Subject: Cordless twelve-channel pipette, 5 to 100 µL

Hello,

Our customers fill 96-well plates by hand all day, and their thumbs suffer for it. We want an electronic, cordless pipette that fills a row of twelve wells at once. We expect to sell 5,000 a year.

It must deliver 5 to 100 µL, set in steps of 0.2 µL or finer, with accuracy to ISO 8655. The tips must empty fully. Taking up 100 µL should last no more than 1.5 s. We need 300 full fill-and-dispense cycles between charges, from our 5 V charger with its 3.5 x 1.3 mm barrel plug.

The wells are 9 mm apart. The pipette takes standard 200 µL tips, whose cone is 4.75 mm across at the end and widens by 0.07 mm per mm over 10 mm. The tips seat 7 mm up and have a 6.5 mm collar. Pressing on a full row should need no more than 100 N, and dropping it no more than 30 N from one finger of the hand that holds the pipette.

Left- and right-handed people will share it, so the grip must set to any angle to the row, turn with less than 0.2 N m and stay where it is put. Without tips it should weigh at most 250 g and be at most 270 mm long. The row end must be no wider than a plate, 127.8 mm, because plates stand side by side.

It works at 15 to 40 °C and is wiped with 70 % ethanol, never autoclaved. Laboratory staff must be able to reach the piston seals with hand tools.

Our maker is an injection-moulding firm that assembles by hand. Its tools take two slides at most.

Regards

# The design

**What the brief turns into**

Twelve equal air pistons must move together, and repeat to a few hundredths of a millimetre. Three loads size the rest: tips pressed on at up to 100 N a row, a finger pulling 30 N on the ejector, and the drag of twelve seals. The 270 mm length and the free choice of grip angle decide the layout.

**1. A flat head on a turning neck**

The row, its pistons and the tip stripper go in a flat head 118 mm wide. Motor, cell, keys and display go in the handle. A detented joint would be simple, but it offers only fixed angles. So a tube clamped in the head turns in two handle bearings about 25 mm apart, with 0.08 mm of play, and a squeezed rubber ring gives friction.

Everything that crosses the joint must work at any angle. The piston drive therefore pushes on the axis, and the ejector pushes on a ring round the tube.

**2. A 3 mm piston**

A 3 mm piston sweeps 7.07 µL per mm, so 100 µL takes 14.15 mm. At 4 mm the stroke falls to 8 mm, but a position error of 0.02 mm grows from 0.14 to 0.25 µL, which is 5 % of the smallest dose. At 2.5 mm the stroke becomes 20.4 mm, and both head and drive grow. I allow 14.5 mm of stroke and 2.5 mm more to blow out the last drop, 17.7 µL.

The pistons are ground stainless 316, because 0.01 mm on the diameter is 0.7 % of the volume. Each runs in a greased O-ring of 1 mm cord in a 4.75 mm seat. The 0.875 mm gap squeezes it 12.5 %, and a seat tolerance of ±0.04 mm keeps that between 10.5 and 14.5 % for a cord of exactly 1 mm. The usual ±0.08 mm on the cord would widen it to about 3 to 21 %, so rings with a closer cord must be specified before release.

**3. Twelve separate cylinders**

One block with twelve bores would fix the pitch, but a single damaged cone would scrap it. I mould separate PVDF cylinders and stand them on a rib of the head. A 3.1 N spring loads each seal and also holds its cylinder down. When a tip goes on, the cylinder lifts about 0.3 mm and then stands solidly on the next rib through its cover ring.

**4. Tips that grip without a fight**

A 0.04 mm press gives roughly 1.5 MPa, or 22 N of grip per mm of cone. Gripping all 3.4 mm below the sleeve would need 3.4 x 22 x (0.15 friction + 0.035 slope) x 12 = 166 N for the row. So only a short land, which ends 0.6 mm up the cone, keeps the full press. Above it the radius is eased by up to 0.06 mm, and a silicone sleeve with a small bead seals and steadies the tip. I estimate 7 N a tip, or 84 N a row.

**5. Motor beside the screw**

In line with the screw, the 29 mm motor and its 10 mm shaft would reach 18 mm into the cell's room. The pipette would grow to about 259 mm, which leaves little of the 270 mm for a coupling and a sensor. I lay it alongside and join it by a 17:23 gear pair at 10 mm centres.

The screw is M4 x 1. Its lead angle has a tangent of 0.095, below a greased friction of about 0.15, so it holds position without current. A 2 mm lead would halve the time, but at 0.19 it could run back under the return spring. So I keep 1 mm, though with this motor the stroke is then too slow.

The return spring gives 18 to 28 N against 12 x 0.7 = 8.4 N of seal drag. It lifts the pistons and keeps the play in the screw on one side. Blow-out is the hardest moment: 37 N x 1.68 mm x (0.095 + 0.15) x 17/23 = 11 N mm, and an estimated 16 with the friction of guides and gears, at a motor rated for 24.

A stepper could lose steps unnoticed. I use a DC gear motor and put a 23-slot disc on the screw itself, beyond the gears' backlash. Two beams give four counts a slot, so one count is 7.07 / 92 = 0.077 µL.

**6. Dropping twelve tips with one finger**

I estimate 4.7 N to free a tip. Twelve at once would need 56 N at the stripper. Its face is therefore hollow: it meets the outer pair after 1.1 mm and the middle pair after 3.3 mm of its 6 mm travel.

A plain push button would pass the force on one to one. Two links forming a knee turn about 8.5 mm of finger travel into those 6 mm, and stop short of dead centre. The peak at the finger is an estimated 22 N.

At the 30 N limit, as the last tips are met, the collar receives about 30 / 0.8 = 38 N. With 28 N from the return spring, the clip that keeps the head in the handle must hold 66 N. Pressing on a row of tips at 100 N loads it the other way, with 100 − 30 = 70 N, because the two springs carry the rest. The strength of the clip and of the 1.5 mm handle ribs beside it is still to be worked out for both loads, as is their creep under the springs' steady 30 N.

**7. Making 5,000 a year**

- **Shells, bracket and battery cover:** moulded PC-ABS. The shells pull straight, with openings on the joint or in the pull direction, and need no slides. Walls are 1.6 mm in the handle and 1.8 mm in the head.
- **Cylinders:** two slides meet at the chamber floor. The lower one also forms the cone's end, so no parting line crosses the O-ring's seat or the land.
- **Links, slider, collar, stripper, start button, power slide, clip, support and cover rings, gear and plunger:** moulded acetal, which slides well. The plunger's thread is tapped afterwards. The pinion is PA6.
- **Motor mount, piston bar and swivel tube:** glass-filled PBT for stiffness. The guides of bar and tube are reamed.
- **Window and cap:** moulded PC.
- **Key mat and sleeves:** pressed silicone.
- **Pistons, central rod and push rods:** headed from wire, with rolled grooves. Pistons and the rod's head are then ground.
- **Lead screw:** turned, with a milled flat and ground journal. The encoder disc is laser-cut, and the springs are coiled from stainless wire.
- **Bought:** motor, 683 bearings, 400 mAh cell, display, switches, optical sensor, charging socket, O-rings, dowels, clips and screws.

**8. Order of assembly**

1. Fit sleeve, O-ring, support ring, spring and cover ring to each cylinder, then the greased piston.
2. Clip the pistons to the bar. Add central rod, swivel tube, collar, stripper and guide pins.
3. Close the head shells round this with six screws.
4. Build the drive on its mount, and pin the ejector links.
5. Lay drive, friction ring, ejector, cap and board in the back shell. Close the front, which carries window, keys and start button.
6. Fit the cell on its cover, push the head into the handle and insert the clip.
7. Leak-test, and calibrate by weighing.

**9. Check against the brief**

- **Row of twelve at 9 mm:** met as drawn. The cylinders have about 0.1 mm of side clearance, so cone positions are to be tested.
- **Standard tips:** the land is drawn to the given cone; fit and seal are to be tested.
- **5 to 100 µL:** the stroke sweeps 102.5 µL. Whether that margin covers the stretch of the air cushion is to be tested.
- **Steps of 0.2 µL:** met at the encoder, 0.077 µL.
- **ISO 8655 and full emptying:** to be tested.
- **100 µL in 1.5 s:** missed. The screw turns at 443 rpm with the motor unloaded, so 14.15 mm takes at least 1.9 s. Before release a faster motor must replace the 600 rpm one, averaging 566 x 23/17 = 766 rpm over the stroke and still giving the 16 N mm of blow-out. Its size, its current and the cycles per charge have to be worked out again. The model still has the 600 rpm motor.
- **300 cycles a charge:** about 400 calculated, from 5.3 kJ in the cell and 2.6 W for 5.1 s. Standby drain is to be tested.
- **Charger plug:** met, the socket is made for a 3.5 x 1.3 mm plug and rated 5 V, 1 A.
- **Tips on, 100 N:** estimated 84 N, to be tested.
- **Tips off, 30 N:** estimated 22 N, and 27 N with stickier tips, to be tested.
- **Any grip angle:** met, the joint has no end stop.
- **Turning below 0.2 N m, and staying put:** estimated 0.11 N m, to be tested. Much of it comes from the springs' thrust on the head clip.
- **Mass 250 g:** met, 200 g.
- **Length 270 mm:** met, 241 mm over the power slide.
- **Width 127.8 mm:** met, 118 mm.
- **Ethanol wipes, 15 to 40 °C:** to be tested, above all on the screwed PC-ABS shells, where the bosses are under stress.
- **Seals with hand tools:** met. Press head and handle together, which takes the springs' 30 N off the head clip, and draw it. Undo six screws, take off the two push-rod clips and the stripper, and the cylinders pull off. A fingernail then lifts off each cover ring, spring and support ring come out, and a small hook draws the O-ring from its seat.
- **Two slides a tool:** met as drawn, no part needs more than the cylinders' two.

One weak spot stays open: a middle tip with so tight a bore that it jams only 3 mm up its cone is out of the stripper's reach, which ends 4.3 mm up. The buyer has to be asked whether such tips are in use. If they are, the 6 mm travel must grow by more than 1.3 mm.

design.py (build123d, millimetres) builds the pieces and their assembly, and ends with product, the parts list, where each made piece names the folder of its shop programs. Its other words: bodies: what moves as one, the first standing still; joins: how the copies of a body hold; joints: a tree, each at 0 in the pose drawn; after: joints that move first; stops: copies that meet at the end of a range; loops: pins that close a linkage; couples: gears, screws, belts and cables; followers: pushed along until they touch; springs: their two ends; order: each copy with the way it comes from, and how far; show: about six seconds of the product at work; stands: false if it is held, hung or bolted down; prop: only held or worked on; limbs: a latch, tab or flap that bends as part of its piece; yearly: how many are made in a year; spec: the ratings, loads, sizes and flows of such a product; turn: leaves its place by turning; harnesses: wires and cables with their ends, holds and runs, cut to length; tolerances: datums, sizes and fits that matter, by piece. Part 1 of 2:

FILE: design.py
"""Electronic 12-channel pipette, 5 to 100 microlitres.

In head and handle alike, x runs up the pipette's axis from the head's lower face, and z to the front."""
from functools import cache
from math import acos, atan2, cos, degrees, dist, pi, radians, sin, tan

from build123d import *


DRAFT, SHUT_OFF = 0.6, 2.2  # the second where the mould's halves meet in an opening
CUT, KEEP = Mode.SUBTRACT, Mode.INTERSECT

# Channels: pitch 9 of the 96-well plate, tip cone 200
CHANNELS, PITCH = 12, 9
ROW = [PITCH * (i - (CHANNELS - 1) / 2) for i in range(CHANNELS)]
CONE_X, CONE_D, CONE_TAPER, CONE_L, AIR_D, FILTER_D = -13, 4.75, 0.07, 10, 1.6, 2.6
BARREL_D = CONE_D + CONE_TAPER * CONE_L
CONE_LAND, CONE_RELIEF = 0.6, 0.06  # the tip wedges on a land at the cone's end, and the radius is eased from there to the sleeve
SLEEVE_X, SLEEVE_L, SLEEVE_DEPTH, SLEEVE_WALL, BEAD = -9.6, 3.4, 0.58, 0.5, 0.04
SLEEVE_STRETCH = 0.1  # on the radius
PISTON_D, STROKE, BLOW_OUT = 3, 14.5, 2.5  # 7.07 microlitres a mm
CUP_X, CUP_TOP, CUP_D, CUP_BORE = 15, 23.2, 6.6, 5  # seal housing
SEAT_X, SEAT_D, SEAT_L, CORD, SEAL_W = 16.5, 4.75, 1.4, 1, 1.1  # greased O-ring of 60 Shore A, squeezed 12.5 %, which drags 0.7 N
SUPPORT_L, COVER_T, COVER_PLAY, ARM_Y, ARM_Z = 2, 1, 0.3, 1.3, 4.2  # seal stack
SEAL_SPRING_X, COVER_X = SEAT_X + SEAL_W + SUPPORT_L, CUP_TOP + COVER_PLAY
BAR_X, BAR_H, BAR_FLOOR, BAR_Y, BAR_Z = 29.5, 9.5, 2, 51.6, 4.2  # piston bar at home
OVERRUN = 0.4  # room for the bar beyond each end of its stroke
GUIDE_X, GUIDE_Y, GUIDE_D, GUIDE_L, GUIDE_BORE, GUIDE_H = 25.2, 54, 3, 32, 3.03, 4.5  # the bar's two guide pins
SPIGOT_D, CLIP_X, PISTON_L, PISTON_LEAD = 2, 39.3, 40.7, (0.8, 0.3)  # sprung piston mount
CLIP, ROD_CLIP, CLIP_PLAY = (1.5, 4, 0.4), (3.2, 7, 0.6), 0.05  # groove, outside and thickness of DIN 6799 clips
CLIP_END_D = 1.85  # a 2 mm rod's end is thinned to this, so that its groove can be rolled
ROD_D, ROD_L, ROD_HEAD_D, ROD_HEAD_L, ROD_SOCKET = 4, 66, 6.97, 3, (2.5, 1.8)
ROD_STUD_D, ROD_STUD_L, ROD_PITCH, ROD_RELIEF = 2.5, 8, 0.45, 1
ROD_X = BAR_X + BAR_H

# Disposable tips, which the pipette only holds: tip 200, seated with 0.04 of press
TIP_BORE, TIP_LEAD, TIP_SEAT, TIP_COLLAR_D, TIP_COLLAR_L, TIP_RIM = 5.2, 0.5, 7, 6.5, 8, 1
TIP_L, TIP_WALL, TIP_END_D, TIP_ORIFICE = 51, 0.4, 1, 0.5
TIP_X = CONE_X + TIP_SEAT

# Head
HEAD_L, HEAD_Y, HEAD_Z, HEAD_WALL = 70, 59, 7, 1.8
SHOULDER_X, SHOULDER_Y = 57, 55
NECK_R, NECK_BORE_R, BAND_X, BAND_R, NECK_END = 11.75, 9.75, 89, 11.35, 95.4
STRIPPER_Y, STRIPPER_Z, STRIPPER_TOP, STRIPPER_MID, STRIPPER_END = 54.3, 4.5, 7.5, -2.7, -5.4
STRIPPER_HOLE, EJECT = BARREL_D + 0.35, 6
PUSH_D, PUSH_KNURL, PUSH_SEAT, PUSH_X, PUSH_L = 2, 1.5, 1.45, 2.5, 63  # push rods
COLLAR_FOOT, PUSH_CLIP_X, COLLAR_X, COLLAR_TOP, COLLAR_POST = 60.7, 63.3, 76, 95.4, 3.5
RETURN_SEAT, SEAT_WASHER_T = 57.6, 0.8
ROD_CLIP_X = RETURN_SEAT - STROKE - OVERRUN - ROD_CLIP[2]  # past the stroke this clip lifts the washer, so that the spring stays on its rod
HEAD_SCREWS = [(62.5, 18), (62.5, -18), (11.5, 55), (11.5, -55), (83, 8.5), (83, -8.5)]
HEAD_SEAT, SCREW_SEAT, BOSS_D, TOWER_D, PILOT_D, REGISTER = 3.6, 2.1, 4.6, 6.8, 1.75, 0.8  # for 2.2 screws

# Swivel: a tube that is clamped in the head, turns in the handle and is kept there by a clip
TUBE_X, TUBE_STEP, TUBE_TOP, TUBE_R, TUBE_WAIST_R, SWIVEL_PLAY = 58.8, 115.1, 123, 6, 5, 0.08
TUBE_BORE, TUBE_REAMED = 7, 28
GROOVE_X, GROOVE_L, FLANGE_TOP, NECK_SEAT = 60.3, 2.3, 63.8, 84.4
CATCH_X, CATCH_T, CATCH_Z, FRICTION_X = 109.6, 1.6, 6.6, 117.1

# Handle
NOSE_X, FLARE_X, BODY_X, CORNER_X, TOP_X = 96, 114, 123, 220, 223.5
LEVER_Y, BELLY_Y, FLAT_Y, FACE_Z, EDGE_Z, NOSE_Z, WALL = 12, -17, 6, 12.5, 10.6, 6.5, 1.6
MID_Y = (LEVER_Y + BELLY_Y) / 2
HANDLE_SCREWS = [(120.9, -8.5), (217.7, 6.3), (120.4, 7.8), (217.7, -11.3), (99.6, -8.6)]  # from behind
DISPLAY, WINDOW_L, WINDOW_W = (198.7, 4.7), 27.7, 7.5
DISPLAY_T, WINDOW_Z, WINDOW_T = 2, 10.2, 1  # the window stays clear of the display's glass
KEYPAD, KEY_L, KEY_W, KEY_TOP, KEY_GAP, KEY_TRAVEL = (198.5, -8.4), 6.2, 3.6, 13.4, 0.15, 0.25
KEYS = [(KEYPAD[0] + 10.8 * i, KEYPAD[1] + 2.9 * j) for j in (1, -1) for i in (-1, 0, 1)]
WEDGE_TOP, WEDGE_FOOT, WEDGE_SLOPE, WEDGE_HALF, START_DROP = (164.3, 2.4, 21), 170, 24, 3.2, 3.55
WEDGE = Plane(WEDGE_TOP, x_dir=(0, 1, 0), z_dir=(cos(radians(WEDGE_SLOPE)), 0, sin(radians(WEDGE_SLOPE))))
START_PIVOT, TRUNNION_D, START_X, TOE_X = (168.4, 9.5), 2, 158, 153.2  # the start button is a bell crank over its switch
START_H, START_GAP, START_TRAVEL = 2.5, 0.05, 0.7
START_SWING = (START_GAP + START_TRAVEL) / (START_PIVOT[0] - START_X)
CAP_W, CAP_TOP, CAP_WALL, CAP_TABS = 16, 227.2, 1.3, 7.6
POWER_X, POWER_Z, POWER_TRAVEL = 219.5, 5.3, 1.5
POWER_Y = MID_Y - POWER_TRAVEL / 2
SOCKET_X, SOCKET_Z = 216.7, -2.5
DOOR_X, DOOR_END, DOOR_W, DOOR_SCREW, TONGUE_W = 178, 213.4, 23.4, (174, MID_Y), 6  # battery cover

# Ejector toggle
PIVOT, KNEE, FOOT = (181.5, 14), (166.5, 26.5), (107.6, 9.9)
LINK_Z, WEB_Z, FORK_Z, BRACKET_Z, KNEE_R, FOOT_R = 3, 1.2, 1.35, 3.8, 2.8, 2.1
PIN_D, PIN_PILOT, PIN_TIGHT, PIN_FREE, PIN_DEPTH = 2, 1.9, 1.98, 2.2, 6.6
SLIDER_X, SLIDER_STOP, SLIDER_Y, SLOT_END = NOSE_X + WALL + EJECT, 111.4, 6.3, 115.5
BRACKET_FOOT, BRACKET_SLOT = (166.4, 186.2), (168, 184.4)
LUG, LUG_R = (173, 13.6), 3.3

# Drive
MODULE, PINION_TEETH, GEAR_TEETH, GEAR_X, GEAR_W, PINION_L = 0.5, 17, 23, 161, 3, 7
MOTOR_Y, MOTOR_L, SHAFT_L, MOTOR_HOLES = -MODULE * (PINION_TEETH + GEAR_TEETH) / 2, 29, 10, (-4.5, 4.5)
MOUNT_X, MOUNT_T, MOUNT_Z, BEARINGS_X, BEARING_SEAT = 157, 2, 8.6, (151, 156), 7.03
LEAD_X, LEAD_D, LEAD, LEAD_THREAD, JOURNAL_D, FLAT = 124, 4, 1, 26, 3, 1.1  # M4 x 1, a special pitch, greased
FLAT_X, DISC_X, DISC_D, DISC_T, STUD_D, STUD_L, STUD_PITCH = 160.5, 168, 10.6, 0.3, 2, 3.8, 0.4
SLOTS, SLOT_R, SLOT_L, SLOT_W = 23, 3.9, 1.5, 0.5  # the sensor's two beams lie three quarters of a pitch apart
WASHER_T, RELIEF_W = 0.3, 0.5
PLUNGER_X, PLUNGER_L, PLUNGER_D, NUT_D, NUT_L, WING_L = ROD_X + ROD_L, 29.5, 6.8, 8, 8, 5
PLUNGER_TOP = PLUNGER_X + PLUNGER_L

# Board and cell
BOARD_Z, BOARD_T, BOARD_END, SWITCH_H = 7.8, 1, 220.2, 1.9
BOARD_UNDER = BOARD_Z - BOARD_T
MAT_L, MAT_W, MAT_H = 32.8, 12.8, FACE_Z - WALL - BOARD_Z
BOARD_OUTLINE = [(128, -11.3), (162, -11.3), (162, -14.8), (214.8, -14.8), (214.8, -8.5), (BOARD_END, -8.5),
                 (BOARD_END, 3.5), (214.8, 3.5), (214.8, 9.8), (162, 9.8), (162, 5.3), (128, 5.3)]
BOARD_SCREWS, BOARD_HOLE, MOTOR_PLUG = [(174, -10.5), (174, 5.5)], 2.4, (135, -2.5)
GLASS_L, GLASS_W, TAIL_L = 32, 10, 3.5
CELL_X, CELL_Z, CELL_L, CELL_W, CELL_T, CELL_PLAY = 180, -9.7, 32, 20.5, 8, 0.5

# Springs: wire, outside, active coils, free and fitted length
SEAL_SPRING = (0.4, 4.5, 3, 6.8, COVER_X - SEAL_SPRING_X)  # 3.1 N: it loads the seal, and holds the cylinder down on its rib
PISTON_SPRING = (0.4, 3.6, 7, 11.5, CLIP_X - BAR_X - BAR_FLOOR)  # 3.6 N
RETURN_SPRING = (0.85, 6.6, 38, 86, PLUNGER_X - ROD_HEAD_L - RETURN_SEAT - SEAT_WASHER_T)  # 18 to 28 N, against 8.5 N of the seals
EJECTOR_SPRING = (0.8, 13.9, 3, 19, COLLAR_X - FLANGE_TOP)  # 3.6 to 7 N

HEAD = Pos(0, 0, 7.7) * Rot(0, -5.5, 0)
HANDLE = HEAD * Rot(60, 0, 0)
ALONG, FLIP = Rot(0, 90, 0), Rot(180, 0, 0)


def prism(points, plane, amount, taper=0, both=False):
    with BuildPart() as p:
        with BuildSketch(plane):
            Polygon(*points, align=None)
        extrude(amount=amount, taper=taper, both=both, dir=plane.z_dir)
    return p.part


def turned(profile, axis=Axis.X):
    """A round body from (place along the axis, radius) points."""
    with BuildPart() as p:
        with BuildSketch(Plane.XY if axis == Axis.X else Plane.ZX):
            Polygon(*profile, align=None)
        revolve(axis=axis)
    return p.part


def ring(start, end, d, bore=0, axis=Axis.X):
    return turned([(start, bore / 2), (end, bore / 2), (end, d / 2), (start, d / 2)], axis)


def block(x0, x1, y0, y1, z0, z1):
    return Solid.make_box(x1 - x0, y1 - y0, z1 - z0, Plane((x0, y0, z0)))


def pad(centre, length, width, z0, z1, r=0, draft=DRAFT):
    """A rectangle that has its size at z0 and widens toward z1."""
    grow = abs(z1 - z0) * tan(radians(draft))
    with BuildPart() as p:
        for z, g in ((z0, 0), (z1, grow)):
            with BuildSketch(Plane((*centre, z))) as s:
                Rectangle(length + 2 * g, width + 2 * g)
                if r:
                    fillet(s.vertices(), r + g)
        loft(ruled=True)
    return p.part


def rib(x0, x1, y0, y1, z0=0, z1=FACE_Z):
    return pad(((x0 + x1) / 2, (y0 + y1) / 2), abs(x1 - x0), abs(y1 - y0), z0, z1)


def post(centre, d, z0, z1):
    """A boss or cored hole that has its size at z0 and widens toward z1."""
    wide = d / 2 + abs(z1 - z0) * tan(radians(DRAFT))
    return Pos(*centre) * turned([(z0, 0), (z0, d / 2), (z1, wide), (z1, 0)], Axis.Z)


def copies(shape, ys):
    return [Pos(0, y) * shape for y in ys]


def clip_groove(clip, top):
    """The groove for an E-clip that bears on its flank at top."""
    groove, outside, thickness = clip
    return ring(top - thickness - CLIP_PLAY, top, outside, groove, Axis.Z)


def clip_end(d, clip_at, end):
    """The profile of a rod's thinned end."""
    return [(clip_at - 0.8, d / 2), (clip_at - 0.6, CLIP_END_D / 2), (end - 0.15, CLIP_END_D / 2), (end, CLIP_END_D / 2 - 0.15), (end, 0)]


def screwed(shell, places, back, seat, depths):
    """Screw holes of a half shell. The first two bosses of the front register in the back."""
    with BuildPart() as p:
        add(shell)
        if back:
            add([post(at, BOSS_D + 0.25, REGISTER, -1) for at in places[:2]], mode=CUT)
            add([post(at, 2.6, seat + 0.1, -1) for at in places], mode=CUT)
            mirror(about=Plane.XY, mode=Mode.REPLACE)
        else:
            add([post(at, BOSS_D - 0.05, -REGISTER, 0.5) for at in places[:2]])
            add([post(at, PILOT_D - 0.05, depth, -1) for at, depth in zip(places, depths)], mode=CUT)
    return p.part


# ---- Head

def head_form(inset):
    """Half of the flat case with its rising spine; with an inset, the room inside."""
    top = HEAD_Z - inset
    with BuildPart() as p:
        for x, half in ((-1, HEAD_Y), (SHOULDER_X, HEAD_Y), (HEAD_L + 0.5, SHOULDER_Y)):
            y = half - inset
            side, corner = (y - 0.25, top - 2.8 + inset / 2), (y - 1.8 + inset / 2, top - 1.2)
            with BuildSketch(Plane.YZ.offset(x)):
                with BuildLine():
                    for s in (1, -1):
                        Line((s * y, 0), (s * side[0], side[1]))
                        RadiusArc((s * side[0], side[1]), (s * corner[0], corner[1]), -s * (2 - inset / 2))
                        TangentArc((s * (half - 11), top), (s * corner[0], corner[1]), tangent=(s, 0))
                    Line((11 - half, top), (half - 11, top))
                    Line((-y, 0), (y, 0))
                make_face()
        loft(ruled=True)
        end = [(inset, 0), (inset + 0.25, HEAD_Z - 0.5), (inset + 1.2, HEAD_Z + 0.5)]  # draft, and the broken edge
        add(prism(end + [(HEAD_L - x, z) for x, z in reversed(end)], Plane.XZ, HEAD_Y + 1, both=True), mode=KEEP)
        # x, half width at the face, height of the strip's edge and of its crown
        spine = [(2.5, 6.6, 6.85, 6.9), (4, 6.6, 7.5, 8.1), (HEAD_L, 9.55, 10.8, 11.9), (BAND_X, 9.55, 10.8, 11.9)]
        for x, base, edge, crown in spine[1:3] if inset else spine:
            r, foot, strip = NECK_R - inset, (base - inset, top - 0.2), (FLAT_Y - inset * 0.8, edge - inset)
            with BuildSketch(Plane.YZ.offset(x)):
                with BuildLine():
                    for s in (1, -1):
                        RadiusArc((s * r, 0), (s * foot[0], foot[1]), -s * r)
                        Line((s * foot[0], foot[1]), (s * strip[0], strip[1]))
                    ThreePointArc(strip, (0, crown - inset), (-strip[0], strip[1]))
                    Line((-r, 0), (r, 0))
                make_face()
        loft(ruled=True)
    return p.part


@cache
def head_skin(back):
    with BuildPart() as p:
        add(turned([(BAND_X - 1, 0), (NECK_END, 0), (NECK_END, BAND_R - 0.3), (NECK_END - 0.3, BAND_R), (BAND_X - 1, BAND_R)]))
        split(bisect_by=Plane.XY)
        split(bisect_by=Plane((NECK_END - 0.02, 0, 0), z_dir=(-1, 0, -tan(radians(SHUT_OFF)))))
        add(head_form(0))
        if back:
            add([post(at, BOSS_D, HEAD_SEAT, FACE_Z) for at in HEAD_SCREWS], mode=CUT)
    return p.part


def stripper_outline(grow):
    y, z, knee = STRIPPER_Y + grow, STRIPPER_Z + grow, ROW[-1] + 1
    half = [(knee, -z), (y, 1.1 - z), (y, z - 1.1), (knee, z)]
    return half + [(-a, -b) for a, b in half]


def head_shell(back):
    cover_top, rods, guides = COVER_X + COVER_T, (-PITCH, PITCH), (-GUIDE_Y, GUIDE_Y)
    with BuildPart() as room:  # ribs and bosses
        add(head_form(HEAD_WALL))
        add(ring(HEAD_L - 1, NECK_END + 1, 2 * NECK_BORE_R))
        for x0, x1 in ((8, 9.2), (CUP_X - 1.4, CUP_X - 0.03), (cover_top + 0.04, BAR_X - BLOW_OUT - OVERRUN)):
            add(rib(x0, x1, -HEAD_Y, HEAD_Y), mode=CUT)  # the cups stand on the second, and the cover rings bear on the third
        add(rib(CUP_TOP - 2, CUP_TOP - 0.8, -HEAD_Y, HEAD_Y, 2), mode=CUT)  # cradles the cups
        add(rib(RETURN_SEAT - 1.7, RETURN_SEAT - 0.04, -HEAD_Y, HEAD_Y), mode=CUT)
        add(rib(GROOVE_X + 0.06, GROOVE_X + GROOVE_L - 0.2, -13, 13), mode=CUT)  # the tube's lower seat
        for s in (1, -1):
            add(rib(NECK_SEAT, NECK_SEAT + 1.8, s * (COLLAR_POST + 0.5), s * 13), mode=CUT)  # and its upper one
            add(rib(RETURN_SEAT - 1, GUIDE_X + GUIDE_L + 1.1, s * (GUIDE_Y - 2.6), s * HEAD_Y), mode=CUT)
            add(rib(8.5, CUP_X - 0.7, s * (51.4 if back else 52.9), s * HEAD_Y), mode=CUT)
        add([post(at, TOWER_D if back else BOSS_D, 0, FACE_Z) for at in HEAD_SCREWS[:2] + HEAD_SCREWS[4:]], mode=CUT)
    with BuildPart() as p:
        add(head_skin(back))
        add(room.part, mode=CUT)
        add(prism([(y - 0.02 * z * (1 if y > 0 else -1), z) for y, z in stripper_outline(0.25)], Plane.YZ.offset(-1), 3.5), mode=CUT)
        add(copies(block(-1, 2.5, -0.75, 0.75, 0, HEAD_Z - HEAD_WALL - 0.05), [y + PITCH / 2 for y in ROW[:-1]]), mode=CUT)
        add(copies(ring(7.6, CUP_X + 0.5, BARREL_D + 0.15), ROW), mode=CUT)
        add(copies(ring(CUP_TOP - 3, CUP_TOP, CUP_D + 0.2), ROW), mode=CUT)
        add(copies(rib(CUP_X - 1.7, CUP_TOP, -ARM_Y - 0.2, ARM_Y + 0.2, ARM_Z + 0.25, -1), ROW), mode=CUT)  # ways for the cover rings' arms
        lead_in = [(CUP_X - 0.55, 0), (cover_top + 0.55, 0), (cover_top - 0.1, 1.2), (CUP_X + 0.1, 1.2)]
        add(prism(lead_in, Plane.XZ, ROW[-1] + CUP_D / 2 - 0.5, both=True), mode=CUT)
        add(copies(ring(COVER_X, BAR_X, PISTON_D + 1), ROW), mode=CUT)
        add(copies(ring(GUIDE_X, GUIDE_X + GUIDE_L + 0.15, GUIDE_D), guides), mode=CUT)
        add(ring(RETURN_SEAT - 2, TUBE_X, ROD_CLIP[1] + 0.5), mode=CUT)
        add(copies(ring(7, BAR_X, PUSH_D + 0.25), rods), mode=CUT)
        add(ring(GROOVE_X - 1, GROOVE_X + 3, 2 * TUBE_WAIST_R), mode=CUT)
        add(rib(GROOVE_X - 1, GROOVE_X + 3, -1.55, 1.55, TUBE_R + 0.2, -1), mode=CUT)  # keyway
        add(ring(HEAD_L, NECK_END, 2 * TUBE_R), mode=CUT)
        add([rib(RETURN_SEAT - 2, GROOVE_X + 3, s * 7.05, s * 11.6, 3.65, -1) for s in (1, -1)], mode=CUT)  # ways for the collar's feet
    return screwed(p.part, HEAD_SCREWS, back, HEAD_SEAT, [5] * len(HEAD_SCREWS))


def make_head_front():
    return head_shell(False)


def make_head_back():
    return head_shell(True)


def cone_r(x):
    return (CONE_D + CONE_TAPER * (x - CONE_X)) / 2


def chamber():
    """The cylinder's bore, the seal's seat with its lead-in, and the cup."""
    floor, step = CONE_X + CONE_L, SEAT_X + SEAT_L
    return turned([(floor, 0), (floor, 1.6), (SEAT_X, 1.78), (SEAT_X, SEAT_D / 2), (step, SEAT_D / 2), (step + 0.4, CUP_BORE / 2 - 0.04),
                   (CUP_TOP, CUP_BORE / 2 + 0.01), (CUP_TOP, 0)])


def sleeve_seat():
    """The floor of the sleeve's groove: it follows the cone, and its upper corner is filled."""
    low, high = SLEEVE_X, SLEEVE_X + SLEEVE_L
    return [(x, cone_r(x) - SLEEVE_DEPTH + rise) for x, rise in ((low, 0), (high - 0.4, 0), (high, 0.2))]


def make_cylinder(wider=0):
    """As it is, or with the cone's end wider, as its tool is cut."""
    a, b, mouth = SLEEVE_X, SLEEVE_X + SLEEVE_L, FILTER_D / 2
    end = [(x, cone_r(x) - relief + wider) for x, relief in ((CONE_X + 0.2, 0), (CONE_X + CONE_LAND, 0), (a, CONE_RELIEF))]
    with BuildPart() as p:  # its end is a tip cone 200, with a seat for a filter
        add(turned([(CONE_X + 2.9, AIR_D / 2 + 0.07), (CONE_X + 2.4, mouth - 0.04), (CONE_X + 0.4, mouth), (CONE_X, mouth + 0.3),
                    (CONE_X, CONE_D / 2 - 0.2), *end, *sleeve_seat(), (b, cone_r(b)),
                    (CONE_X + CONE_L, BARREL_D / 2), (CUP_X, BARREL_D / 2), (CUP_X, CUP_D / 2), (CUP_TOP, CUP_D / 2), (CUP_TOP, AIR_D / 2),
                    (CONE_X + CONE_L, AIR_D / 2)]))
        add(chamber(), mode=CUT)
    return p.part


def make_cone_sleeve(slack=0):
    """As it sits, or smaller by slack as it is moulded. Only the bead touches the tip."""
    foot, head, high = ((x, cone_r(x) - SLEEVE_DEPTH + SLEEVE_WALL - slack) for x in (SLEEVE_X, SLEEVE_X + 1, SLEEVE_X + SLEEVE_L))
    with BuildPart() as p:
        with BuildSketch():
            with BuildLine():
                Polyline(foot, *[(x, r - slack) for x, r in sleeve_seat()], high, head)
                ThreePointArc(foot, (SLEEVE_X + 0.5, cone_r(SLEEVE_X + 0.5) + BEAD - slack), head)
            make_face()
        revolve(axis=Axis.X)
    return p.part


def make_support_ring():
    bore, nose, r = PISTON_D / 2 + 0.1, SEAT_D / 2 - 0.07, CUP_BORE / 2 - 0.1
    return turned([(0, bore), (0, nose), (0.8, nose), (1, r), (SUPPORT_L, r), (SUPPORT_L, bore)])


def make_cover_ring():
    """It rides on the seal spring. Out of the head its two arms catch under the cup, and a fingernail lifts them off."""
    catch, inner, barb = CUP_X - COVER_PLAY - COVER_X, CUP_D / 2 + 0.1, BARREL_D / 2 + 0.125
    with BuildPart() as p:
        add(prism([(COVER_T, 2), (COVER_T, ARM_Z), (catch - 1.2, ARM_Z), (catch - 1.2, inner), (catch - 0.3, barb), (catch, barb), (catch, inner),
                   (0, inner), (0, 2)], Plane.XZ, ARM_Y, both=True))
        mirror(about=Plane.XY)
        add(ring(0, COVER_T, CUP_D, PISTON_D + 0.25))
    return p.part


def make_piston():
    r, s = PISTON_D / 2, SPIGOT_D / 2
    with BuildPart() as p:
        add(turned([(0, 0), (0, r - PISTON_LEAD[1]), (PISTON_LEAD[0], r), (BAR_X, r), (BAR_X, s), *clip_end(SPIGOT_D, CLIP_X, PISTON_L)], Axis.Z))
        add(clip_groove(CLIP, CLIP_X + CLIP[2]), mode=CUT)
    return p.part


def bar_skin():
    return pad((0, 0), 2 * BAR_Z, 2 * BAR_Y, 0, BAR_H, draft=SHUT_OFF) + pad((0, 0), 5.4, 2 * GUIDE_Y + 5, 0, BAR_H, 1, SHUT_OFF)


def make_piston_bar(thread_d=ROD_STUD_D, guide_d=GUIDE_BORE):
    with BuildPart() as p:
        add(bar_skin())
        for s in (1, -1):
            add(rib(1.3 - BAR_Z, BAR_Z - 1.3, s * 2.35, s * BAR_Y, BAR_FLOOR, BAR_H + 1), mode=CUT)
            add(rib(-HEAD_Z, HEAD_Z, s * (BAR_Y - 0.5), s * HEAD_Y, GUIDE_H, BAR_H + 1), mode=CUT)
        add(rib(-1.55, 1.55, -HEAD_Y, 1.7 - GUIDE_Y, 0, BAR_H), mode=CUT)  # a fork on one guide pin, a reamed eye on the other
        with Locations((0, GUIDE_Y)):
            Hole(guide_d / 2)
        with Locations([(0, y) for y in ROW]):
            Hole(SPIGOT_D / 2 + 0.2)  # the pistons float sideways
        with Locations((0, -PITCH), (0, PITCH)):
            Hole(PUSH_D / 2 + 0.25)
        with Locations((0, 0, BAR_H)):
            CounterBoreHole(thread_d / 2, ROD_STUD_D / 2 + 0.1, ROD_RELIEF)
    return p.part


def make_central_rod():
    """Its origin is the shoulder that is screwed down on the bar, with thread lock. The ground head runs in the swivel tube."""
    stud, r, head, neck = ROD_STUD_D / 2, ROD_D / 2, ROD_HEAD_D / 2, ROD_L - ROD_HEAD_L
    with BuildPart() as p:
        add(turned([(-ROD_STUD_L, 0), (-ROD_STUD_L, stud), (0, stud), (0, r), (neck, r), (neck, head - 0.2), (neck + 0.3, head),
                    (ROD_L - 0.3, head), (ROD_L, head - 0.3), (ROD_L, 0)], Axis.Z))
        add(clip_groove(ROD_CLIP, ROD_CLIP_X + ROD_CLIP[2] + CLIP_PLAY - ROD_X), mode=CUT)
        with BuildSketch(Plane.XY.offset(ROD_L)):
            RegularPolygon(ROD_SOCKET[0] / 2, 6, major_radius=False)
        extrude(amount=-ROD_SOCKET[1], mode=CUT)
    return p.part


@cache
def stripper_skin():
    with BuildPart() as p:
        with BuildSketch(Plane.YZ.offset(STRIPPER_TOP)):
            Polygon(*stripper_outline(0), align=None)
        extrude(amount=STRIPPER_END - STRIPPER_TOP - 1, taper=DRAFT)
        with BuildSketch():  # the hollow face meets the outer tips first
            with BuildLine():
                y = STRIPPER_Y + 0.5
                ThreePointArc((STRIPPER_END, -y), (STRIPPER_MID, 0), (STRIPPER_END, y))
                Polyline((STRIPPER_END, y), (-9, y), (-9, -y), (STRIPPER_END, -y))
            make_face()
        extrude(amount=HEAD_Z, both=True, mode=CUT)
        r = STRIPPER_HOLE / 2
        for y in ROW:  # each countersink meets its tip squarely
            face = STRIPPER_MID + (STRIPPER_END - STRIPPER_MID) * (y / STRIPPER_Y) ** 2
            add(Pos(face, y) * turned([(-0.8, 0), (-0.8, r + 1.2), (0.6, r - 0.2), (0.6, 0)]), mode=CUT)
    return p.part


def make_stripper():
    with BuildPart() as p:
        add(stripper_skin())
        add(ALONG * rib(-3.1, 3.1, ROW[0], ROW[-1], STRIPPER_MID + 1.3, STRIPPER_TOP + 1), mode=CUT)
        add(copies(ALONG * rib(-1.7, 1.7, -3, 3, STRIPPER_TOP, STRIPPER_MID + 1), (-PITCH, PITCH)))  # seats of the push rods
        add(copies(ALONG * rib(-3.5, 3.5, -0.5, 0.5, STRIPPER_TOP, STRIPPER_MID + 1), (-PITCH, PITCH)))
        add(copies(ALONG * post((0, 0), STRIPPER_HOLE, STRIPPER_END, STRIPPER_TOP + 1), ROW), mode=CUT)
        seat = PUSH_SEAT / 2
        add(copies(turned([(PUSH_X, 0), (PUSH_X, seat), (STRIPPER_TOP - 0.4, seat), (STRIPPER_TOP, seat + 0.15), (STRIPPER_TOP, 0)]), (-PITCH, PITCH)), mode=CUT)
    return p.part


def push_rod_profile():
    knurl, r, shoulder = PUSH_KNURL / 2, PUSH_D / 2, STRIPPER_TOP - PUSH_X + 0.2
    return [(0, 0), (0, knurl - 0.2), (0.2, knurl), (shoulder, knurl), (shoulder + 0.4, r), *clip_end(PUSH_D, PUSH_CLIP_X - PUSH_X, PUSH_L)]


def make_push_rod():
    """Its knurled end is pressed into the stripper; a clip keeps the other in the collar."""
    with BuildPart() as p:
        add(turned(push_rod_profile(), Axis.Z))
        add(clip_groove(CLIP, PUSH_CLIP_X + CLIP[2] - PUSH_X), mode=CUT)
    return p.part


def collar_bore():
    return turned([(COLLAR_X, 0), (COLLAR_X, TUBE_R + 0.1), (COLLAR_TOP, TUBE_R + 0.28), (COLLAR_TOP, 0)])


def collar_gap():
    """The room between the collar's legs."""
    return ALONG * rib(-12, 12, -7.15, 7.15, COLLAR_X, COLLAR_FOOT - 1)


def make_ejector_collar():
    """Two rings that slide on the tube, with posts that pass the neck's screws, and two legs that stand on the push rods."""
    r, lower, upper, across = NECK_BORE_R - 0.25, COLLAR_X + 3, COLLAR_TOP - 2.5, Rot(-90, 0, 0)
    with BuildPart() as p:
        add(block(COLLAR_FOOT + 1, COLLAR_X + 1, 7, 9.1, -2.5, 2.5))
        add(across * rib(COLLAR_FOOT, PUSH_X + PUSH_L + 1.8, -3.3, 3.3, 10.9, 7))
        add(across * rib(PUSH_CLIP_X - 0.1, PUSH_X + PUSH_L - 0.02, -2.25, 2.25, 7, 11), mode=CUT)
        add(Pos(0, PITCH) * ring(COLLAR_FOOT - 1, PUSH_CLIP_X, PUSH_D + 0.15), mode=CUT)
        mirror(about=Plane.XZ)
        add(collar_gap(), mode=CUT)
        add(ring(COLLAR_X, COLLAR_TOP, 2 * r) & block(COLLAR_X, COLLAR_TOP, -COLLAR_POST, COLLAR_POST, -r - 1, r + 1))
        add(turned([(COLLAR_X, 0), (COLLAR_X, r), (lower - 0.1, r), (lower + 0.2, 0)]))
        add(turned([(upper - 0.2, 0), (upper + 0.1, r), (COLLAR_TOP, r), (COLLAR_TOP, 0)]))
        add(collar_bore(), mode=CUT)
    return p.part


def tube_bore(cored=False):
    """Room for the return spring, then the reamed guide of rod and plunger."""
    r, step = TUBE_BORE / 2, TUBE_TOP - TUBE_REAMED
    low, high = (r - 0.15, r - 0.42) if cored else (r, r)
    return turned([(TUBE_X, 0), (TUBE_X, r + 0.38), (step - 1, r + 0.03), (step, low), (TUBE_TOP, high), (TUBE_TOP, 0)])


def make_swivel_tube(cored=False):
    journal, end, waist, flange = TUBE_R - SWIVEL_PLAY / 2, TUBE_WAIST_R - SWIVEL_PLAY / 2, TUBE_WAIST_R, GROOVE_X + GROOVE_L
    with BuildPart() as p:
        add(turned([(TUBE_X, 0), (TUBE_X, TUBE_R), (GROOVE_X, TUBE_R), (GROOVE_X, waist), (flange, waist), (flange, TUBE_R + 0.8),
                    (FLANGE_TOP, TUBE_R + 0.8), (FLANGE_TOP, TUBE_R), (NECK_END - 1, TUBE_R), (NECK_END, journal), (TUBE_STEP - 1, journal),
                    (TUBE_STEP, journal - 0.5), (TUBE_STEP, end), (TUBE_TOP - 0.7, end), (TUBE_TOP, end - 0.4), (TUBE_TOP, 0)]))
        add([rib(GROOVE_X - 0.5, flange + 0.5, -1.5, 1.5, s * (TUBE_R - 0.25), 0) for s in (1, -1)])  # keys
        add(ring(CATCH_X - 0.15, CATCH_X + CATCH_T, 14, 2 * end), mode=CUT)
        add(tube_bore(cored), mode=CUT)
        if not cored:
            chamfer(p.edges().group_by(Axis.X)[-1].sort_by(SortBy.LENGTH)[0], 0.3)
    return p.part


def make_head_clip():
    """A fork that springs over the tube's groove. A fingernail draws it by the slot, and the head comes off."""
    half = [(-LEVER_Y, CATCH_Z - 0.5), (0.5 - LEVER_Y, CATCH_Z), (3.8, CATCH_Z), (3.8, TUBE_WAIST_R + 0.4), (2, TUBE_WAIST_R - 0.35), (0, TUBE_WAIST_R - 0.35)]
    with BuildPart() as p:
        with BuildSketch(Plane.YZ):
            Polygon(*[(y, -z) for y, z in half], *reversed(half), align=None)
            Circle(TUBE_WAIST_R + 0.07, mode=CUT)
            with Locations((1.7 - LEVER_Y, 0)):
                SlotOverall(5, 1.4, rotation=90, mode=CUT)
        extrude(amount=CATCH_T, dir=(1, 0, 0))
    return p.part


# ---- Handle

def handle_form(inset):
    """Half of the eight-sided nose and the wider body; with an inset, the room inside."""
    top, flat, lever, belly, slant = FACE_Z - inset, FLAT_Y - inset / 3, LEVER_Y - inset, BELLY_Y + inset, inset / 2
    draft = 1 if inset else SHUT_OFF
    lean = tan(radians(draft))
    with BuildPart() as p:
        with BuildSketch(Plane.YZ.offset(NOSE_X)) as s:
            edge = EDGE_Z - inset * 0.8
            Polygon((belly, 0), (lever, 0), (lever - edge * lean, edge), (flat, top), (-flat, top), (belly + edge * lean, edge), align=None)
            fillet(s.vertices().group_by(Axis.Y)[1], 1.4 - slant)
        extrude(amount=TOP_X)
        plan = [(FLARE_X + inset - 2, -3.5), (BODY_X + slant + 0.8, belly - 1), (CORNER_X - slant - 0.6, belly - 1), (TOP_X - inset, MID_Y - 8.7),
                (TOP_X - inset, MID_Y + 8.7), (CORNER_X - slant - 0.6, lever + 1), (BODY_X + slant + 0.8, lever + 1), (FLARE_X + inset - 2, 4.5 - inset)]
        add(prism(plan, Plane.XY, FACE_Z + 1, taper=draft), mode=KEEP)
        edge = NOSE_Z - inset * 0.4
        nose = [(lever, 0), (lever - edge * lean, edge), (flat, top), (-flat, top), (edge * lean - lever, edge), (-lever, 0)]
        add(prism(nose, Plane.YZ.offset(NOSE_X - 1), BODY_X - NOSE_X + 4))
        split(bisect_by=Plane((NOSE_X + inset, 0, 0), z_dir=(1, 0, -tan(radians(DRAFT)))))
    return p.part


def wedge_bar(inset, depth, start, end):
    """The start wedge's section, run along its slope."""
    half = WEDGE_HALF - inset
    with BuildPart() as p:
        with BuildSketch(WEDGE.offset(start)) as s:
            Polygon((half, -inset), (-half, -inset), (-half - depth / 40, -inset - depth), (half + depth / 40, -inset - depth), align=None)
            fillet(s.vertices().group_by(Axis.Y)[-1], 1.7 - inset)
        extrude(amount=end - start)
    return p.part


def wedge_end(z, inset=0):
    """A point of the wedge's leaning end face, outside or inside."""
    return WEDGE_FOOT - 1.6 * inset + (WEDGE_TOP[0] - WEDGE_FOOT) * (z - FACE_Z) / (WEDGE_TOP[2] - FACE_Z), z


def wedge(inset):
    low = FACE_Z - 0.5 - 2 * inset
    with BuildPart() as p:
        add(wedge_bar(inset, 14, -30, 5))
        add(prism([(140 + 8 * inset, low), wedge_end(low, inset), wedge_end(23, inset), (141 + 8 * inset, 23)], Plane.XZ, 10, both=True), mode=KEEP)
    return p.part


def start_window():
    return wedge_bar(1, 5.4, -3, 3)


def trunnion(d, half):
    return Solid.make_cylinder(d / 2, 2 * half, Plane((START_PIVOT[0], WEDGE_TOP[1] - half, START_PIVOT[1]), z_dir=(0, 1, 0)))


def door_plan(play, z0, z1):
    """The battery cover's outline, with the tab for its screw."""
    return (pad(((DOOR_X + DOOR_END) / 2, MID_Y), DOOR_END - DOOR_X + play, DOOR_W + play, z0, z1, 1)
            + pad((DOOR_SCREW[0] + 2, MID_Y), 11 + play, 7 + play, z0, z1, 2))


@cache
def handle_skin(back):
    with BuildPart() as p:
        add(handle_form(0))
        add(post((152.5, LEVER_Y + 0.1), 2.2, EDGE_Z - 0.7, FACE_Z), mode=CUT)  # dimple
        if back:
            with BuildSketch(Plane.XY.offset(BRACKET_Z + 0.3)):
                with Locations(LUG):
                    Circle(LUG_R)
                split(bisect_by=Plane.ZX.offset(LEVER_Y - 0.5))
            extrude(amount=2)
            add([post(at, BOSS_D, SCREW_SEAT, FACE_Z + 1) for at in HANDLE_SCREWS], mode=CUT)
            add(door_plan(0.3, -CELL_Z, FACE_Z + 1), mode=CUT)
        else:
            panel = [(170.5, -5), (179.7, -16.4), (218.6, -16.4), (218.6, 11.5), (179.7, 11.5), (170.5, 5.5)]
            add(prism(panel, Plane.XY.offset(9), FACE_Z - 9, taper=10))
            add(pad((KEYPAD[0], KEYPAD[1] - 0.2), 32.2, 11.6, FACE_Z - 0.5, FACE_Z + 1, 0.6, 25), mode=CUT)
            add(pad(DISPLAY, WINDOW_L + 0.3, WINDOW_W + 0.3, FACE_Z - 0.7, FACE_Z + 1, 0.4, 45), mode=CUT)
            add(wedge(0))
    return p.part

def handle_shell(back):
    low, high, roof = PLUNGER_TOP - WING_L - BLOW_OUT, PLUNGER_TOP + STROKE, FACE_Z - WALL
    with BuildPart() as room:  # ribs and bosses
        add(handle_form(WALL))
        if not back:
            add(rib(181, 216.4, -15, 10.1, roof, 5))
            add(pad((MOTOR_PLUG[0] - 2, MOTOR_PLUG[1]), 12, 5.6, roof + 0.4, 5))
            add(wedge(1))
            x, z = START_PIVOT
            add(copies(rib(x - 2.2, x + 2.2, -0.65, 0.65, z), (WEDGE_TOP[1] - 3.15, WEDGE_TOP[1] + 3.15)), mode=CUT)  # the start button's saddles
        for wall in (rib(NOSE_X, SLIDER_STOP + 1, 4.9, SLIDER_Y - 0.15, 3.9), rib(NOSE_X, SLIDER_STOP + 1, 7.8, 8.9, LINK_Z),  # slider's groove
                     rib(CATCH_X - 1.6, CATCH_X - 0.07, -13, 5.5), rib(SLIDER_STOP, SLIDER_STOP + 1.5, -13, 13),  # the head clip's slot
                     rib(SLIDER_STOP + 1, SLOT_END - 0.5, -13, -8.4),
                     rib(SLOT_END + 0.05, FRICTION_X + 1, -7, 7), rib(FRICTION_X - 0.2, FRICTION_X + 1.6, -13, 13),  # the friction ring's seat
                     rib(TUBE_TOP - 2.1, TUBE_TOP - 0.6, BELLY_Y, 13), rib(SLIDER_STOP + 1, TUBE_TOP - 1, -0.55, 0.55, 6.3),  # the swivel's upper bearing
                     rib(low - 1, high + 1, 6, 7.2, 1.15), rib(low - 1.6, low, 5.7, 13), rib(high, high + 1.2, 5.7, 13)):  # the plunger's wing
            add(wall, mode=CUT)
        for y0, y1 in ((BELLY_Y, -12), (7, LEVER_Y)):
            add([rib(x, x + 1.3, y0, y1, 6.4) for x in (MOUNT_X - 1.4, MOUNT_X + MOUNT_T - 0.1)], mode=CUT)  # the motor mount's slots
        add(rib(MOUNT_X - 0.5, MOUNT_X + MOUNT_T + 0.5, 7.2, 8.3, 8), mode=CUT)
        add([post(at, TOWER_D if back else BOSS_D, 0, FACE_Z) for at in HANDLE_SCREWS], mode=CUT)
        for (x, y), below, above in ((HANDLE_SCREWS[0], 2.5, 1), (HANDLE_SCREWS[2], 2.5, 2.1), (HANDLE_SCREWS[4], 3, 1.5)):  # these bosses join the wall
            add(rib(x - below, x + above, y, 2 * y), mode=CUT)
        if back:
            add([rib(DOOR_END + 1.5, TOP_X, MID_Y + s * 7, MID_Y + s * 15) for s in (1, -1)], mode=CUT)  # the upper towers join the corners
            ledge = -CELL_Z - 1.2  # the battery cover lies on it
            add(rib(DOOR_X - 2.4, DOOR_END + 1.6, BELLY_Y, LEVER_Y, ledge), mode=CUT)
            add([rib(DOOR_SCREW[0] - 4.8, DOOR_X, MID_Y - 4.7, MID_Y + 4.7, ledge), post(DOOR_SCREW, BOSS_D, 2.2, FACE_Z)], mode=CUT)
            x, y = BOARD_SCREWS[0]
            add(rib(GEAR_X + PINION_L + 0.6, x, y - 0.5, y + 0.5, 1.8), mode=CUT)  # keeps the pinion from creeping off its shaft
            add(rib(SOCKET_X - 1.3, SOCKET_X - 0.1, MID_Y - 3, MID_Y + 3, 3.5), mode=CUT)
            add(rib(SOCKET_X - 1, CORNER_X, MID_Y - 0.6, MID_Y + 0.6, 2.55 - SOCKET_Z), mode=CUT)
    with BuildPart() as p:
        add(handle_skin(back))
        add(room.part, mode=CUT)
        for x0, x1, r in ((NOSE_X - 1, NOSE_X + 2, TUBE_R), (NOSE_X + 2, TUBE_STEP, TUBE_R + 0.1), (TUBE_STEP, TUBE_TOP - 2.3, TUBE_WAIST_R + 0.1),
                          (TUBE_TOP - 2.3, TUBE_TOP + 1, TUBE_WAIST_R), (FRICTION_X - 0.65, FRICTION_X + 0.65, TUBE_WAIST_R + 0.78 * CORD)):
            add(ring(x0, x1, 2 * r), mode=CUT)  # the tube bears at the nose and at its end
        add(rib(CATCH_X - 0.05, CATCH_X + CATCH_T + 0.15, -13, -9, CATCH_Z + 0.1, -1), mode=CUT)
        add(rib(CATCH_X + 1, CATCH_X + CATCH_T + 2.5, -13, -9.6, 3, -1), mode=CUT)  # for the fingernail
        add(rib(NOSE_X - 1, SLOT_END, 3, 13, LINK_Z + 0.2, -1), mode=CUT)
        add(rib(MOUNT_X - 0.2, MOUNT_X + MOUNT_T, -15.15, 10.15, MOUNT_Z + 0.1, 5), mode=CUT)
        add(rib(BRACKET_FOOT[0] - 0.05, BRACKET_FOOT[1] + 0.05, 9, 13, BRACKET_Z + 0.05, -1), mode=CUT)
        add(ALONG * pad((0, MID_Y), CAP_W + 0.2, CAP_W + 0.2, TOP_X - WALL - 0.4, TOP_X + 1, 2.5, 0), mode=CUT)
        add(rib(TOP_X - WALL - 0.4, TOP_X + 1, MID_Y - CAP_W / 2 - 0.11, MID_Y + CAP_W / 2 + 0.11, 6, -1), mode=CUT)
        if back:
            add([post(at, BOSS_D, -BOARD_UNDER, roof) for at in BOARD_SCREWS])
            add([post(DOOR_SCREW, PILOT_D - 0.05, 9.8, 2), *[post(at, PILOT_D - 0.2, 9.8, -BOARD_Z) for at in BOARD_SCREWS]], mode=CUT)
            bay = CELL_W / 2 + CELL_PLAY
            add(rib(DOOR_X + 0.3, CELL_X + CELL_L + CELL_PLAY, MID_Y - bay, MID_Y + bay, 0.1 - CELL_Z, 5), mode=CUT)
            add(rib(DOOR_END - 2, DOOR_END + 1.8, MID_Y - TONGUE_W / 2 - 0.2, MID_Y + TONGUE_W / 2 + 0.2, roof - 0.05, 8), mode=CUT)
            for x in (191, 205):  # ledges under the keys
                for s in (1, -1):
                    add(rib(x, x + 1.2, MID_Y + s * (bay + 0.4), MID_Y + s * 12.4, -BOARD_UNDER, 1))
                    add(rib(x - 0.1, x + 1.3, MID_Y + s * (bay + 0.25), MID_Y + s * 13.3, 0, 9))
        else:
            add([pad(at, KEY_L + 0.5, KEY_W + 0.5, FACE_Z, roof - 1, 0.8) for at in KEYS], mode=CUT)
            add(pad(DISPLAY, WINDOW_L, WINDOW_W, FACE_Z, roof - 1, 0.3), mode=CUT)
            add(pad(DISPLAY, WINDOW_L + 3.3, WINDOW_W + 2.9, WINDOW_Z + WINDOW_T, WINDOW_Z, 0.5), mode=CUT)
            add([start_window(), trunnion(TRUNNION_D + 0.1, 4)], mode=CUT)
    return screwed(p.part, HANDLE_SCREWS, back, SCREW_SEAT, [9.5] * 4 + [7])


def make_handle_front():
    return handle_shell(False)


def make_handle_back():
    return handle_shell(True)


def make_battery_cover():
    """It carries the cell. A tongue and one screw hold it."""
    inside = -CELL_Z
    with BuildPart() as p:
        add(door_plan(0, FACE_Z + 1, inside))
        add(handle_form(0), mode=KEEP)
        add(rib(DOOR_END - 1, DOOR_END + 1.5, MID_Y - TONGUE_W / 2, MID_Y + TONGUE_W / 2, inside + 1, inside))
        add([post(DOOR_SCREW, BOSS_D, inside + 1, FACE_Z + 1), post(DOOR_SCREW, 2.6, inside, FACE_Z)], mode=CUT)
        mirror(about=Plane.XY, mode=Mode.REPLACE)
    return p.part


def make_window():
    with BuildPart() as p:
        add(pad((0, 0), WINDOW_L + 3, WINDOW_W + 2.6, WINDOW_T, 0, 0.5, 2))
        add(pad((0, 0), WINDOW_L - 0.25, WINDOW_W - 0.25, WINDOW_T + 0.5, 0.5, 0.3, 2))
    return p.part


def make_key_mat():
    places = [(x - KEYPAD[0], y - KEYPAD[1]) for x, y in KEYS]
    with BuildPart() as p:
        add(pad((0, 0), MAT_L, MAT_W, MAT_H, 0, 1))
        add([pad(at, 9.4, 5, MAT_H - 0.5, -1, 0.8) for at in places], mode=CUT)  # leaves a web round each key
        add([post(at, 2.4, SWITCH_H + KEY_GAP, MAT_H) for at in places])
        add([pad(at, KEY_L, KEY_W, KEY_TOP - BOARD_Z, MAT_H - 0.2, 0.7) for at in places])
        fillet(p.edges().group_by(Axis.Z)[-1], 0.35)
    return p.part


def make_start_button():
    """Its heel rests against the wedge's end, and its toe stops on the board as the switch reaches full travel."""
    (x, z), nub = START_PIVOT, BOARD_Z + START_H + START_GAP
    toe, arch = BOARD_Z + (x - TOE_X) * START_SWING, nub + 0.4
    with BuildPart() as p:
        with BuildSketch(WEDGE.offset(-3)):
            with Locations((0, -START_DROP)):
                RectangleRounded(4, 4.1, 0.8)
        extrude(amount=6.8)
        fillet(p.faces().sort_by(Axis(WEDGE.origin, WEDGE.z_dir))[-1].edges(), 0.6)
        web = [(x, z - 1), (x, z + 1.4), wedge_end(13.8, 1), wedge_end(16, 1), (163, 16), (TOE_X, arch + 2), (TOE_X, toe), (TOE_X + 1.2, toe),
               (TOE_X + 1.6, arch), (START_X - 0.8, arch), (START_X, nub), (START_X + 0.4, nub), (START_X + 1, arch), (START_X + 4, arch)]
        add(prism(web, Plane.XZ.offset(-WEDGE_TOP[1]), 1.1, both=True))
        add([trunnion(2 * (z - BOARD_Z - 0.1), 2.15), trunnion(TRUNNION_D, 3.7)])
    return p.part


@cache
def cap_skin():
    with BuildPart() as p:
        add(pad((0, 0), CAP_W - 0.2, CAP_W - 0.2, CAP_TOP - TOP_X + WALL + 0.2, 0, 2.4, 1))
        fillet(p.edges().group_by(Axis.Z)[-1], 1.2)
    return p.part


def make_cap():
    """z runs up the pipette's axis, x to its back."""
    ceiling, inside = CAP_TOP - TOP_X + WALL + 0.2 - CAP_WALL, CAP_W - 2 * CAP_WALL
    with BuildPart() as p:
        add(cap_skin())
        add(pad((0, 0), inside - 0.1, inside - 0.1, ceiling, -1, 1.2), mode=CUT)
        with Locations((0, 0, -0.55)), GridLocations(CAP_W - 0.2, CAP_TABS, 2, 2):
            Box(2.3, 3, 1.1)  # tabs under the shells' end wall
        add(rib(-SOCKET_Z - 3.7, -SOCKET_Z - 2.6, -7, 7, 0.5, ceiling + 0.5))  # holds the socket down
        add(rib(1.2 - POWER_Z, 2.3 - POWER_Z, -3, 3, -1.7, ceiling + 0.5))  # the power slide runs on it
        with Locations((-SOCKET_Z, 0)):
            Hole(2.55)
        add(pad((-POWER_Z, 0), 2.5, 4.2 + POWER_TRAVEL, ceiling + 2, ceiling - 0.2), mode=CUT)
    return p.part


def make_power_slide():
    under, edge = CAP_TOP - CAP_WALL - 0.3 - POWER_X, BOARD_END + 0.15 - POWER_X
    half = [(1.6, 0.75), (0.2, 0.75), (0.2, 1.7), (under - 1, 1.7), (under - 1, 4), (under, 4), (under, 1.7), (under + 2.6, 1.7)]
    with BuildPart() as p:
        add(prism(half + [(x, -y) for x, y in reversed(half)], Plane.XY, 1.05, both=True))
        add(copies(block(edge, edge + 1.1, -0.35, 0.35, 0, 2.3), (-1.1, 1.1)))  # the board's edge takes an inward push on these
    return p.part


# ---- Ejector toggle

def knee_fork():
    return block(KNEE[0] - KNEE_R - 0.2, KNEE[0] + 5, -20, 32, -FORK_Z, FORK_Z)


def foot_fork():
    return block(FOOT[0] - 5, FOOT[0] + 5, -20, FOOT[1] + FOOT_R + 0.5, -FORK_Z, FORK_Z)


def make_long_link(hole_d=PIN_TIGHT):
    rise = Vector(0, KNEE_R).rotate(Axis.Z, 9.3)
    over, under = Vector(KNEE) + rise, Vector(KNEE) - rise
    toe, heel = (FOOT[0] - FOOT_R, FOOT[1]), (FOOT[0] + FOOT_R, FOOT[1])
    with BuildPart() as p:
        with BuildSketch():
            with BuildLine():
                TangentArc((117, 21.2), toe, tangent=Vector(117, 21.2) - over)
                Line((117, 21.2), over)
                ThreePointArc(over, (KNEE[0] + KNEE_R, KNEE[1]), under)
                Line(under, (117, 15.2))
                TangentArc((117, 15.2), heel, tangent=Vector(117, 15.2) - under)
                ThreePointArc(heel, (FOOT[0], FOOT[1] - FOOT_R), toe)
            make_face()
        extrude(amount=LINK_Z, dir=(0, 0, 1))
        fillet(p.edges().group_by(Axis.Z)[-1], 0.4)
        with BuildSketch(Plane.XY.offset(LINK_Z)):  # the sunk panel in each side
            with BuildLine():
                Polyline((117, 20), (162.3, 27.4), (162.7, 24.3), (117, 16.5))
                RadiusArc((117, 16.5), (109.6, 13.4), -14)
                RadiusArc((109.6, 13.4), (108.6, 14.3), 0.7)
                RadiusArc((108.6, 14.3), (117, 20), 12)
            make_face()
        extrude(amount=1.6, dir=(0, 0, -1), mode=CUT)
        mirror(about=Plane.XY)
        add([knee_fork(), foot_fork()], mode=CUT)
        with Locations(KNEE, FOOT):
            Hole(hole_d / 2)
    return p.part


def make_horn_link():
    with BuildPart() as p:
        with BuildSketch():  # the finger saddle
            with BuildLine():
                ThreePointArc((169.5, 27.3), (180, 23), (189, 24.1))
                RadiusArc((189, 24.1), (189.8, 21.9), 1.2)
                ThreePointArc((189.8, 21.9), (180, 20.7), (169.1, 24.6))
                Line((169.1, 24.6), (169.7, 26))
                Line((169.7, 26), (169.5, 27.3))
            make_face()
        extrude(amount=LINK_Z, both=True)
        fillet(p.edges().group_by(Axis.Z)[0] + p.edges().group_by(Axis.Z)[-1], 0.4)
        with BuildSketch():
            Polygon((165.4, 24.1), (170.5, 21), (174.6, 19.2), (176.3, 16.2), (180, 12.4), (183.7, 14), (183.6, 17), (184.2, 18.8),
                    (188, 22), (180, 21.8), (174, 23.4), (168, 27.5), align=None)
            with Locations(KNEE):
                Circle(KNEE_R)
            with Locations(PIVOT):
                Circle(2.4)
        extrude(amount=WEB_Z, both=True)
        with Locations(KNEE, PIVOT):
            Hole(PIN_FREE / 2)
    return p.part


def bracket_slot():
    (a, b), lean = BRACKET_SLOT, Rot(-90, 0, 0)
    return lean * rib(a, b, -FORK_Z, FORK_Z, PIVOT[1] - 2.8, 40)


def bracket_blank():
    (a, b), y, under = BRACKET_FOOT, LEVER_Y, LEVER_Y - WALL - 0.1
    with BuildPart() as p:
        add(prism([(151, y), (a, y), (a, under), (a - 1.2, under), (a - 1.2, under - 1.2), (b + 1.2, under - 1.2), (b + 1.2, under), (b, under),
                   (b, y), (187.2, y), (185.7, 16.9), (158, 13.5), (151, 13.4)], Plane.XY, BRACKET_Z, taper=DRAFT))
        mirror(about=Plane.XY)
        add(bracket_slot(), mode=CUT)
    return p.part


def make_bracket():
    with BuildPart() as p:
        add(bracket_blank())
        hole = [(0, 0), (0, PIN_TIGHT / 2), (PIN_DEPTH - 0.5, PIN_TIGHT / 2), (PIN_DEPTH, PIN_PILOT / 2), (PIN_DEPTH + 0.3 * PIN_PILOT, 0)]
        add(Pos(*PIVOT, -BRACKET_Z) * turned(hole, Axis.Z), mode=CUT)  # reamed blind from behind
    return p.part


def make_slider():
    with BuildPart() as p:
        add(rib(SLIDER_X + 0.1, SLIDER_STOP - 0.06, SLIDER_Y + 0.05, 7.55, 5, 0))  # wing
        add(block(COLLAR_TOP, SLIDER_X + 1, SLIDER_Y, 8.4, 0, 2.5))  # finger
        add(block(SLIDER_X, SLIDER_X + 1.4, SLIDER_Y, 11, 0, LINK_Z))
        add(block(SLIDER_X, SLOT_END - 0.5, SLIDER_Y, 7.6, 0, LINK_Z))
        add(block(SLIDER_X, FOOT[0] + FOOT_R, SLIDER_Y, FOOT[1], 0, WEB_Z))
        add(Pos(*FOOT) * ring(0, WEB_Z, 2 * FOOT_R, axis=Axis.Z))
        mirror(about=Plane.XY)
        with Locations(FOOT):
            Hole(PIN_FREE / 2)
    return p.part
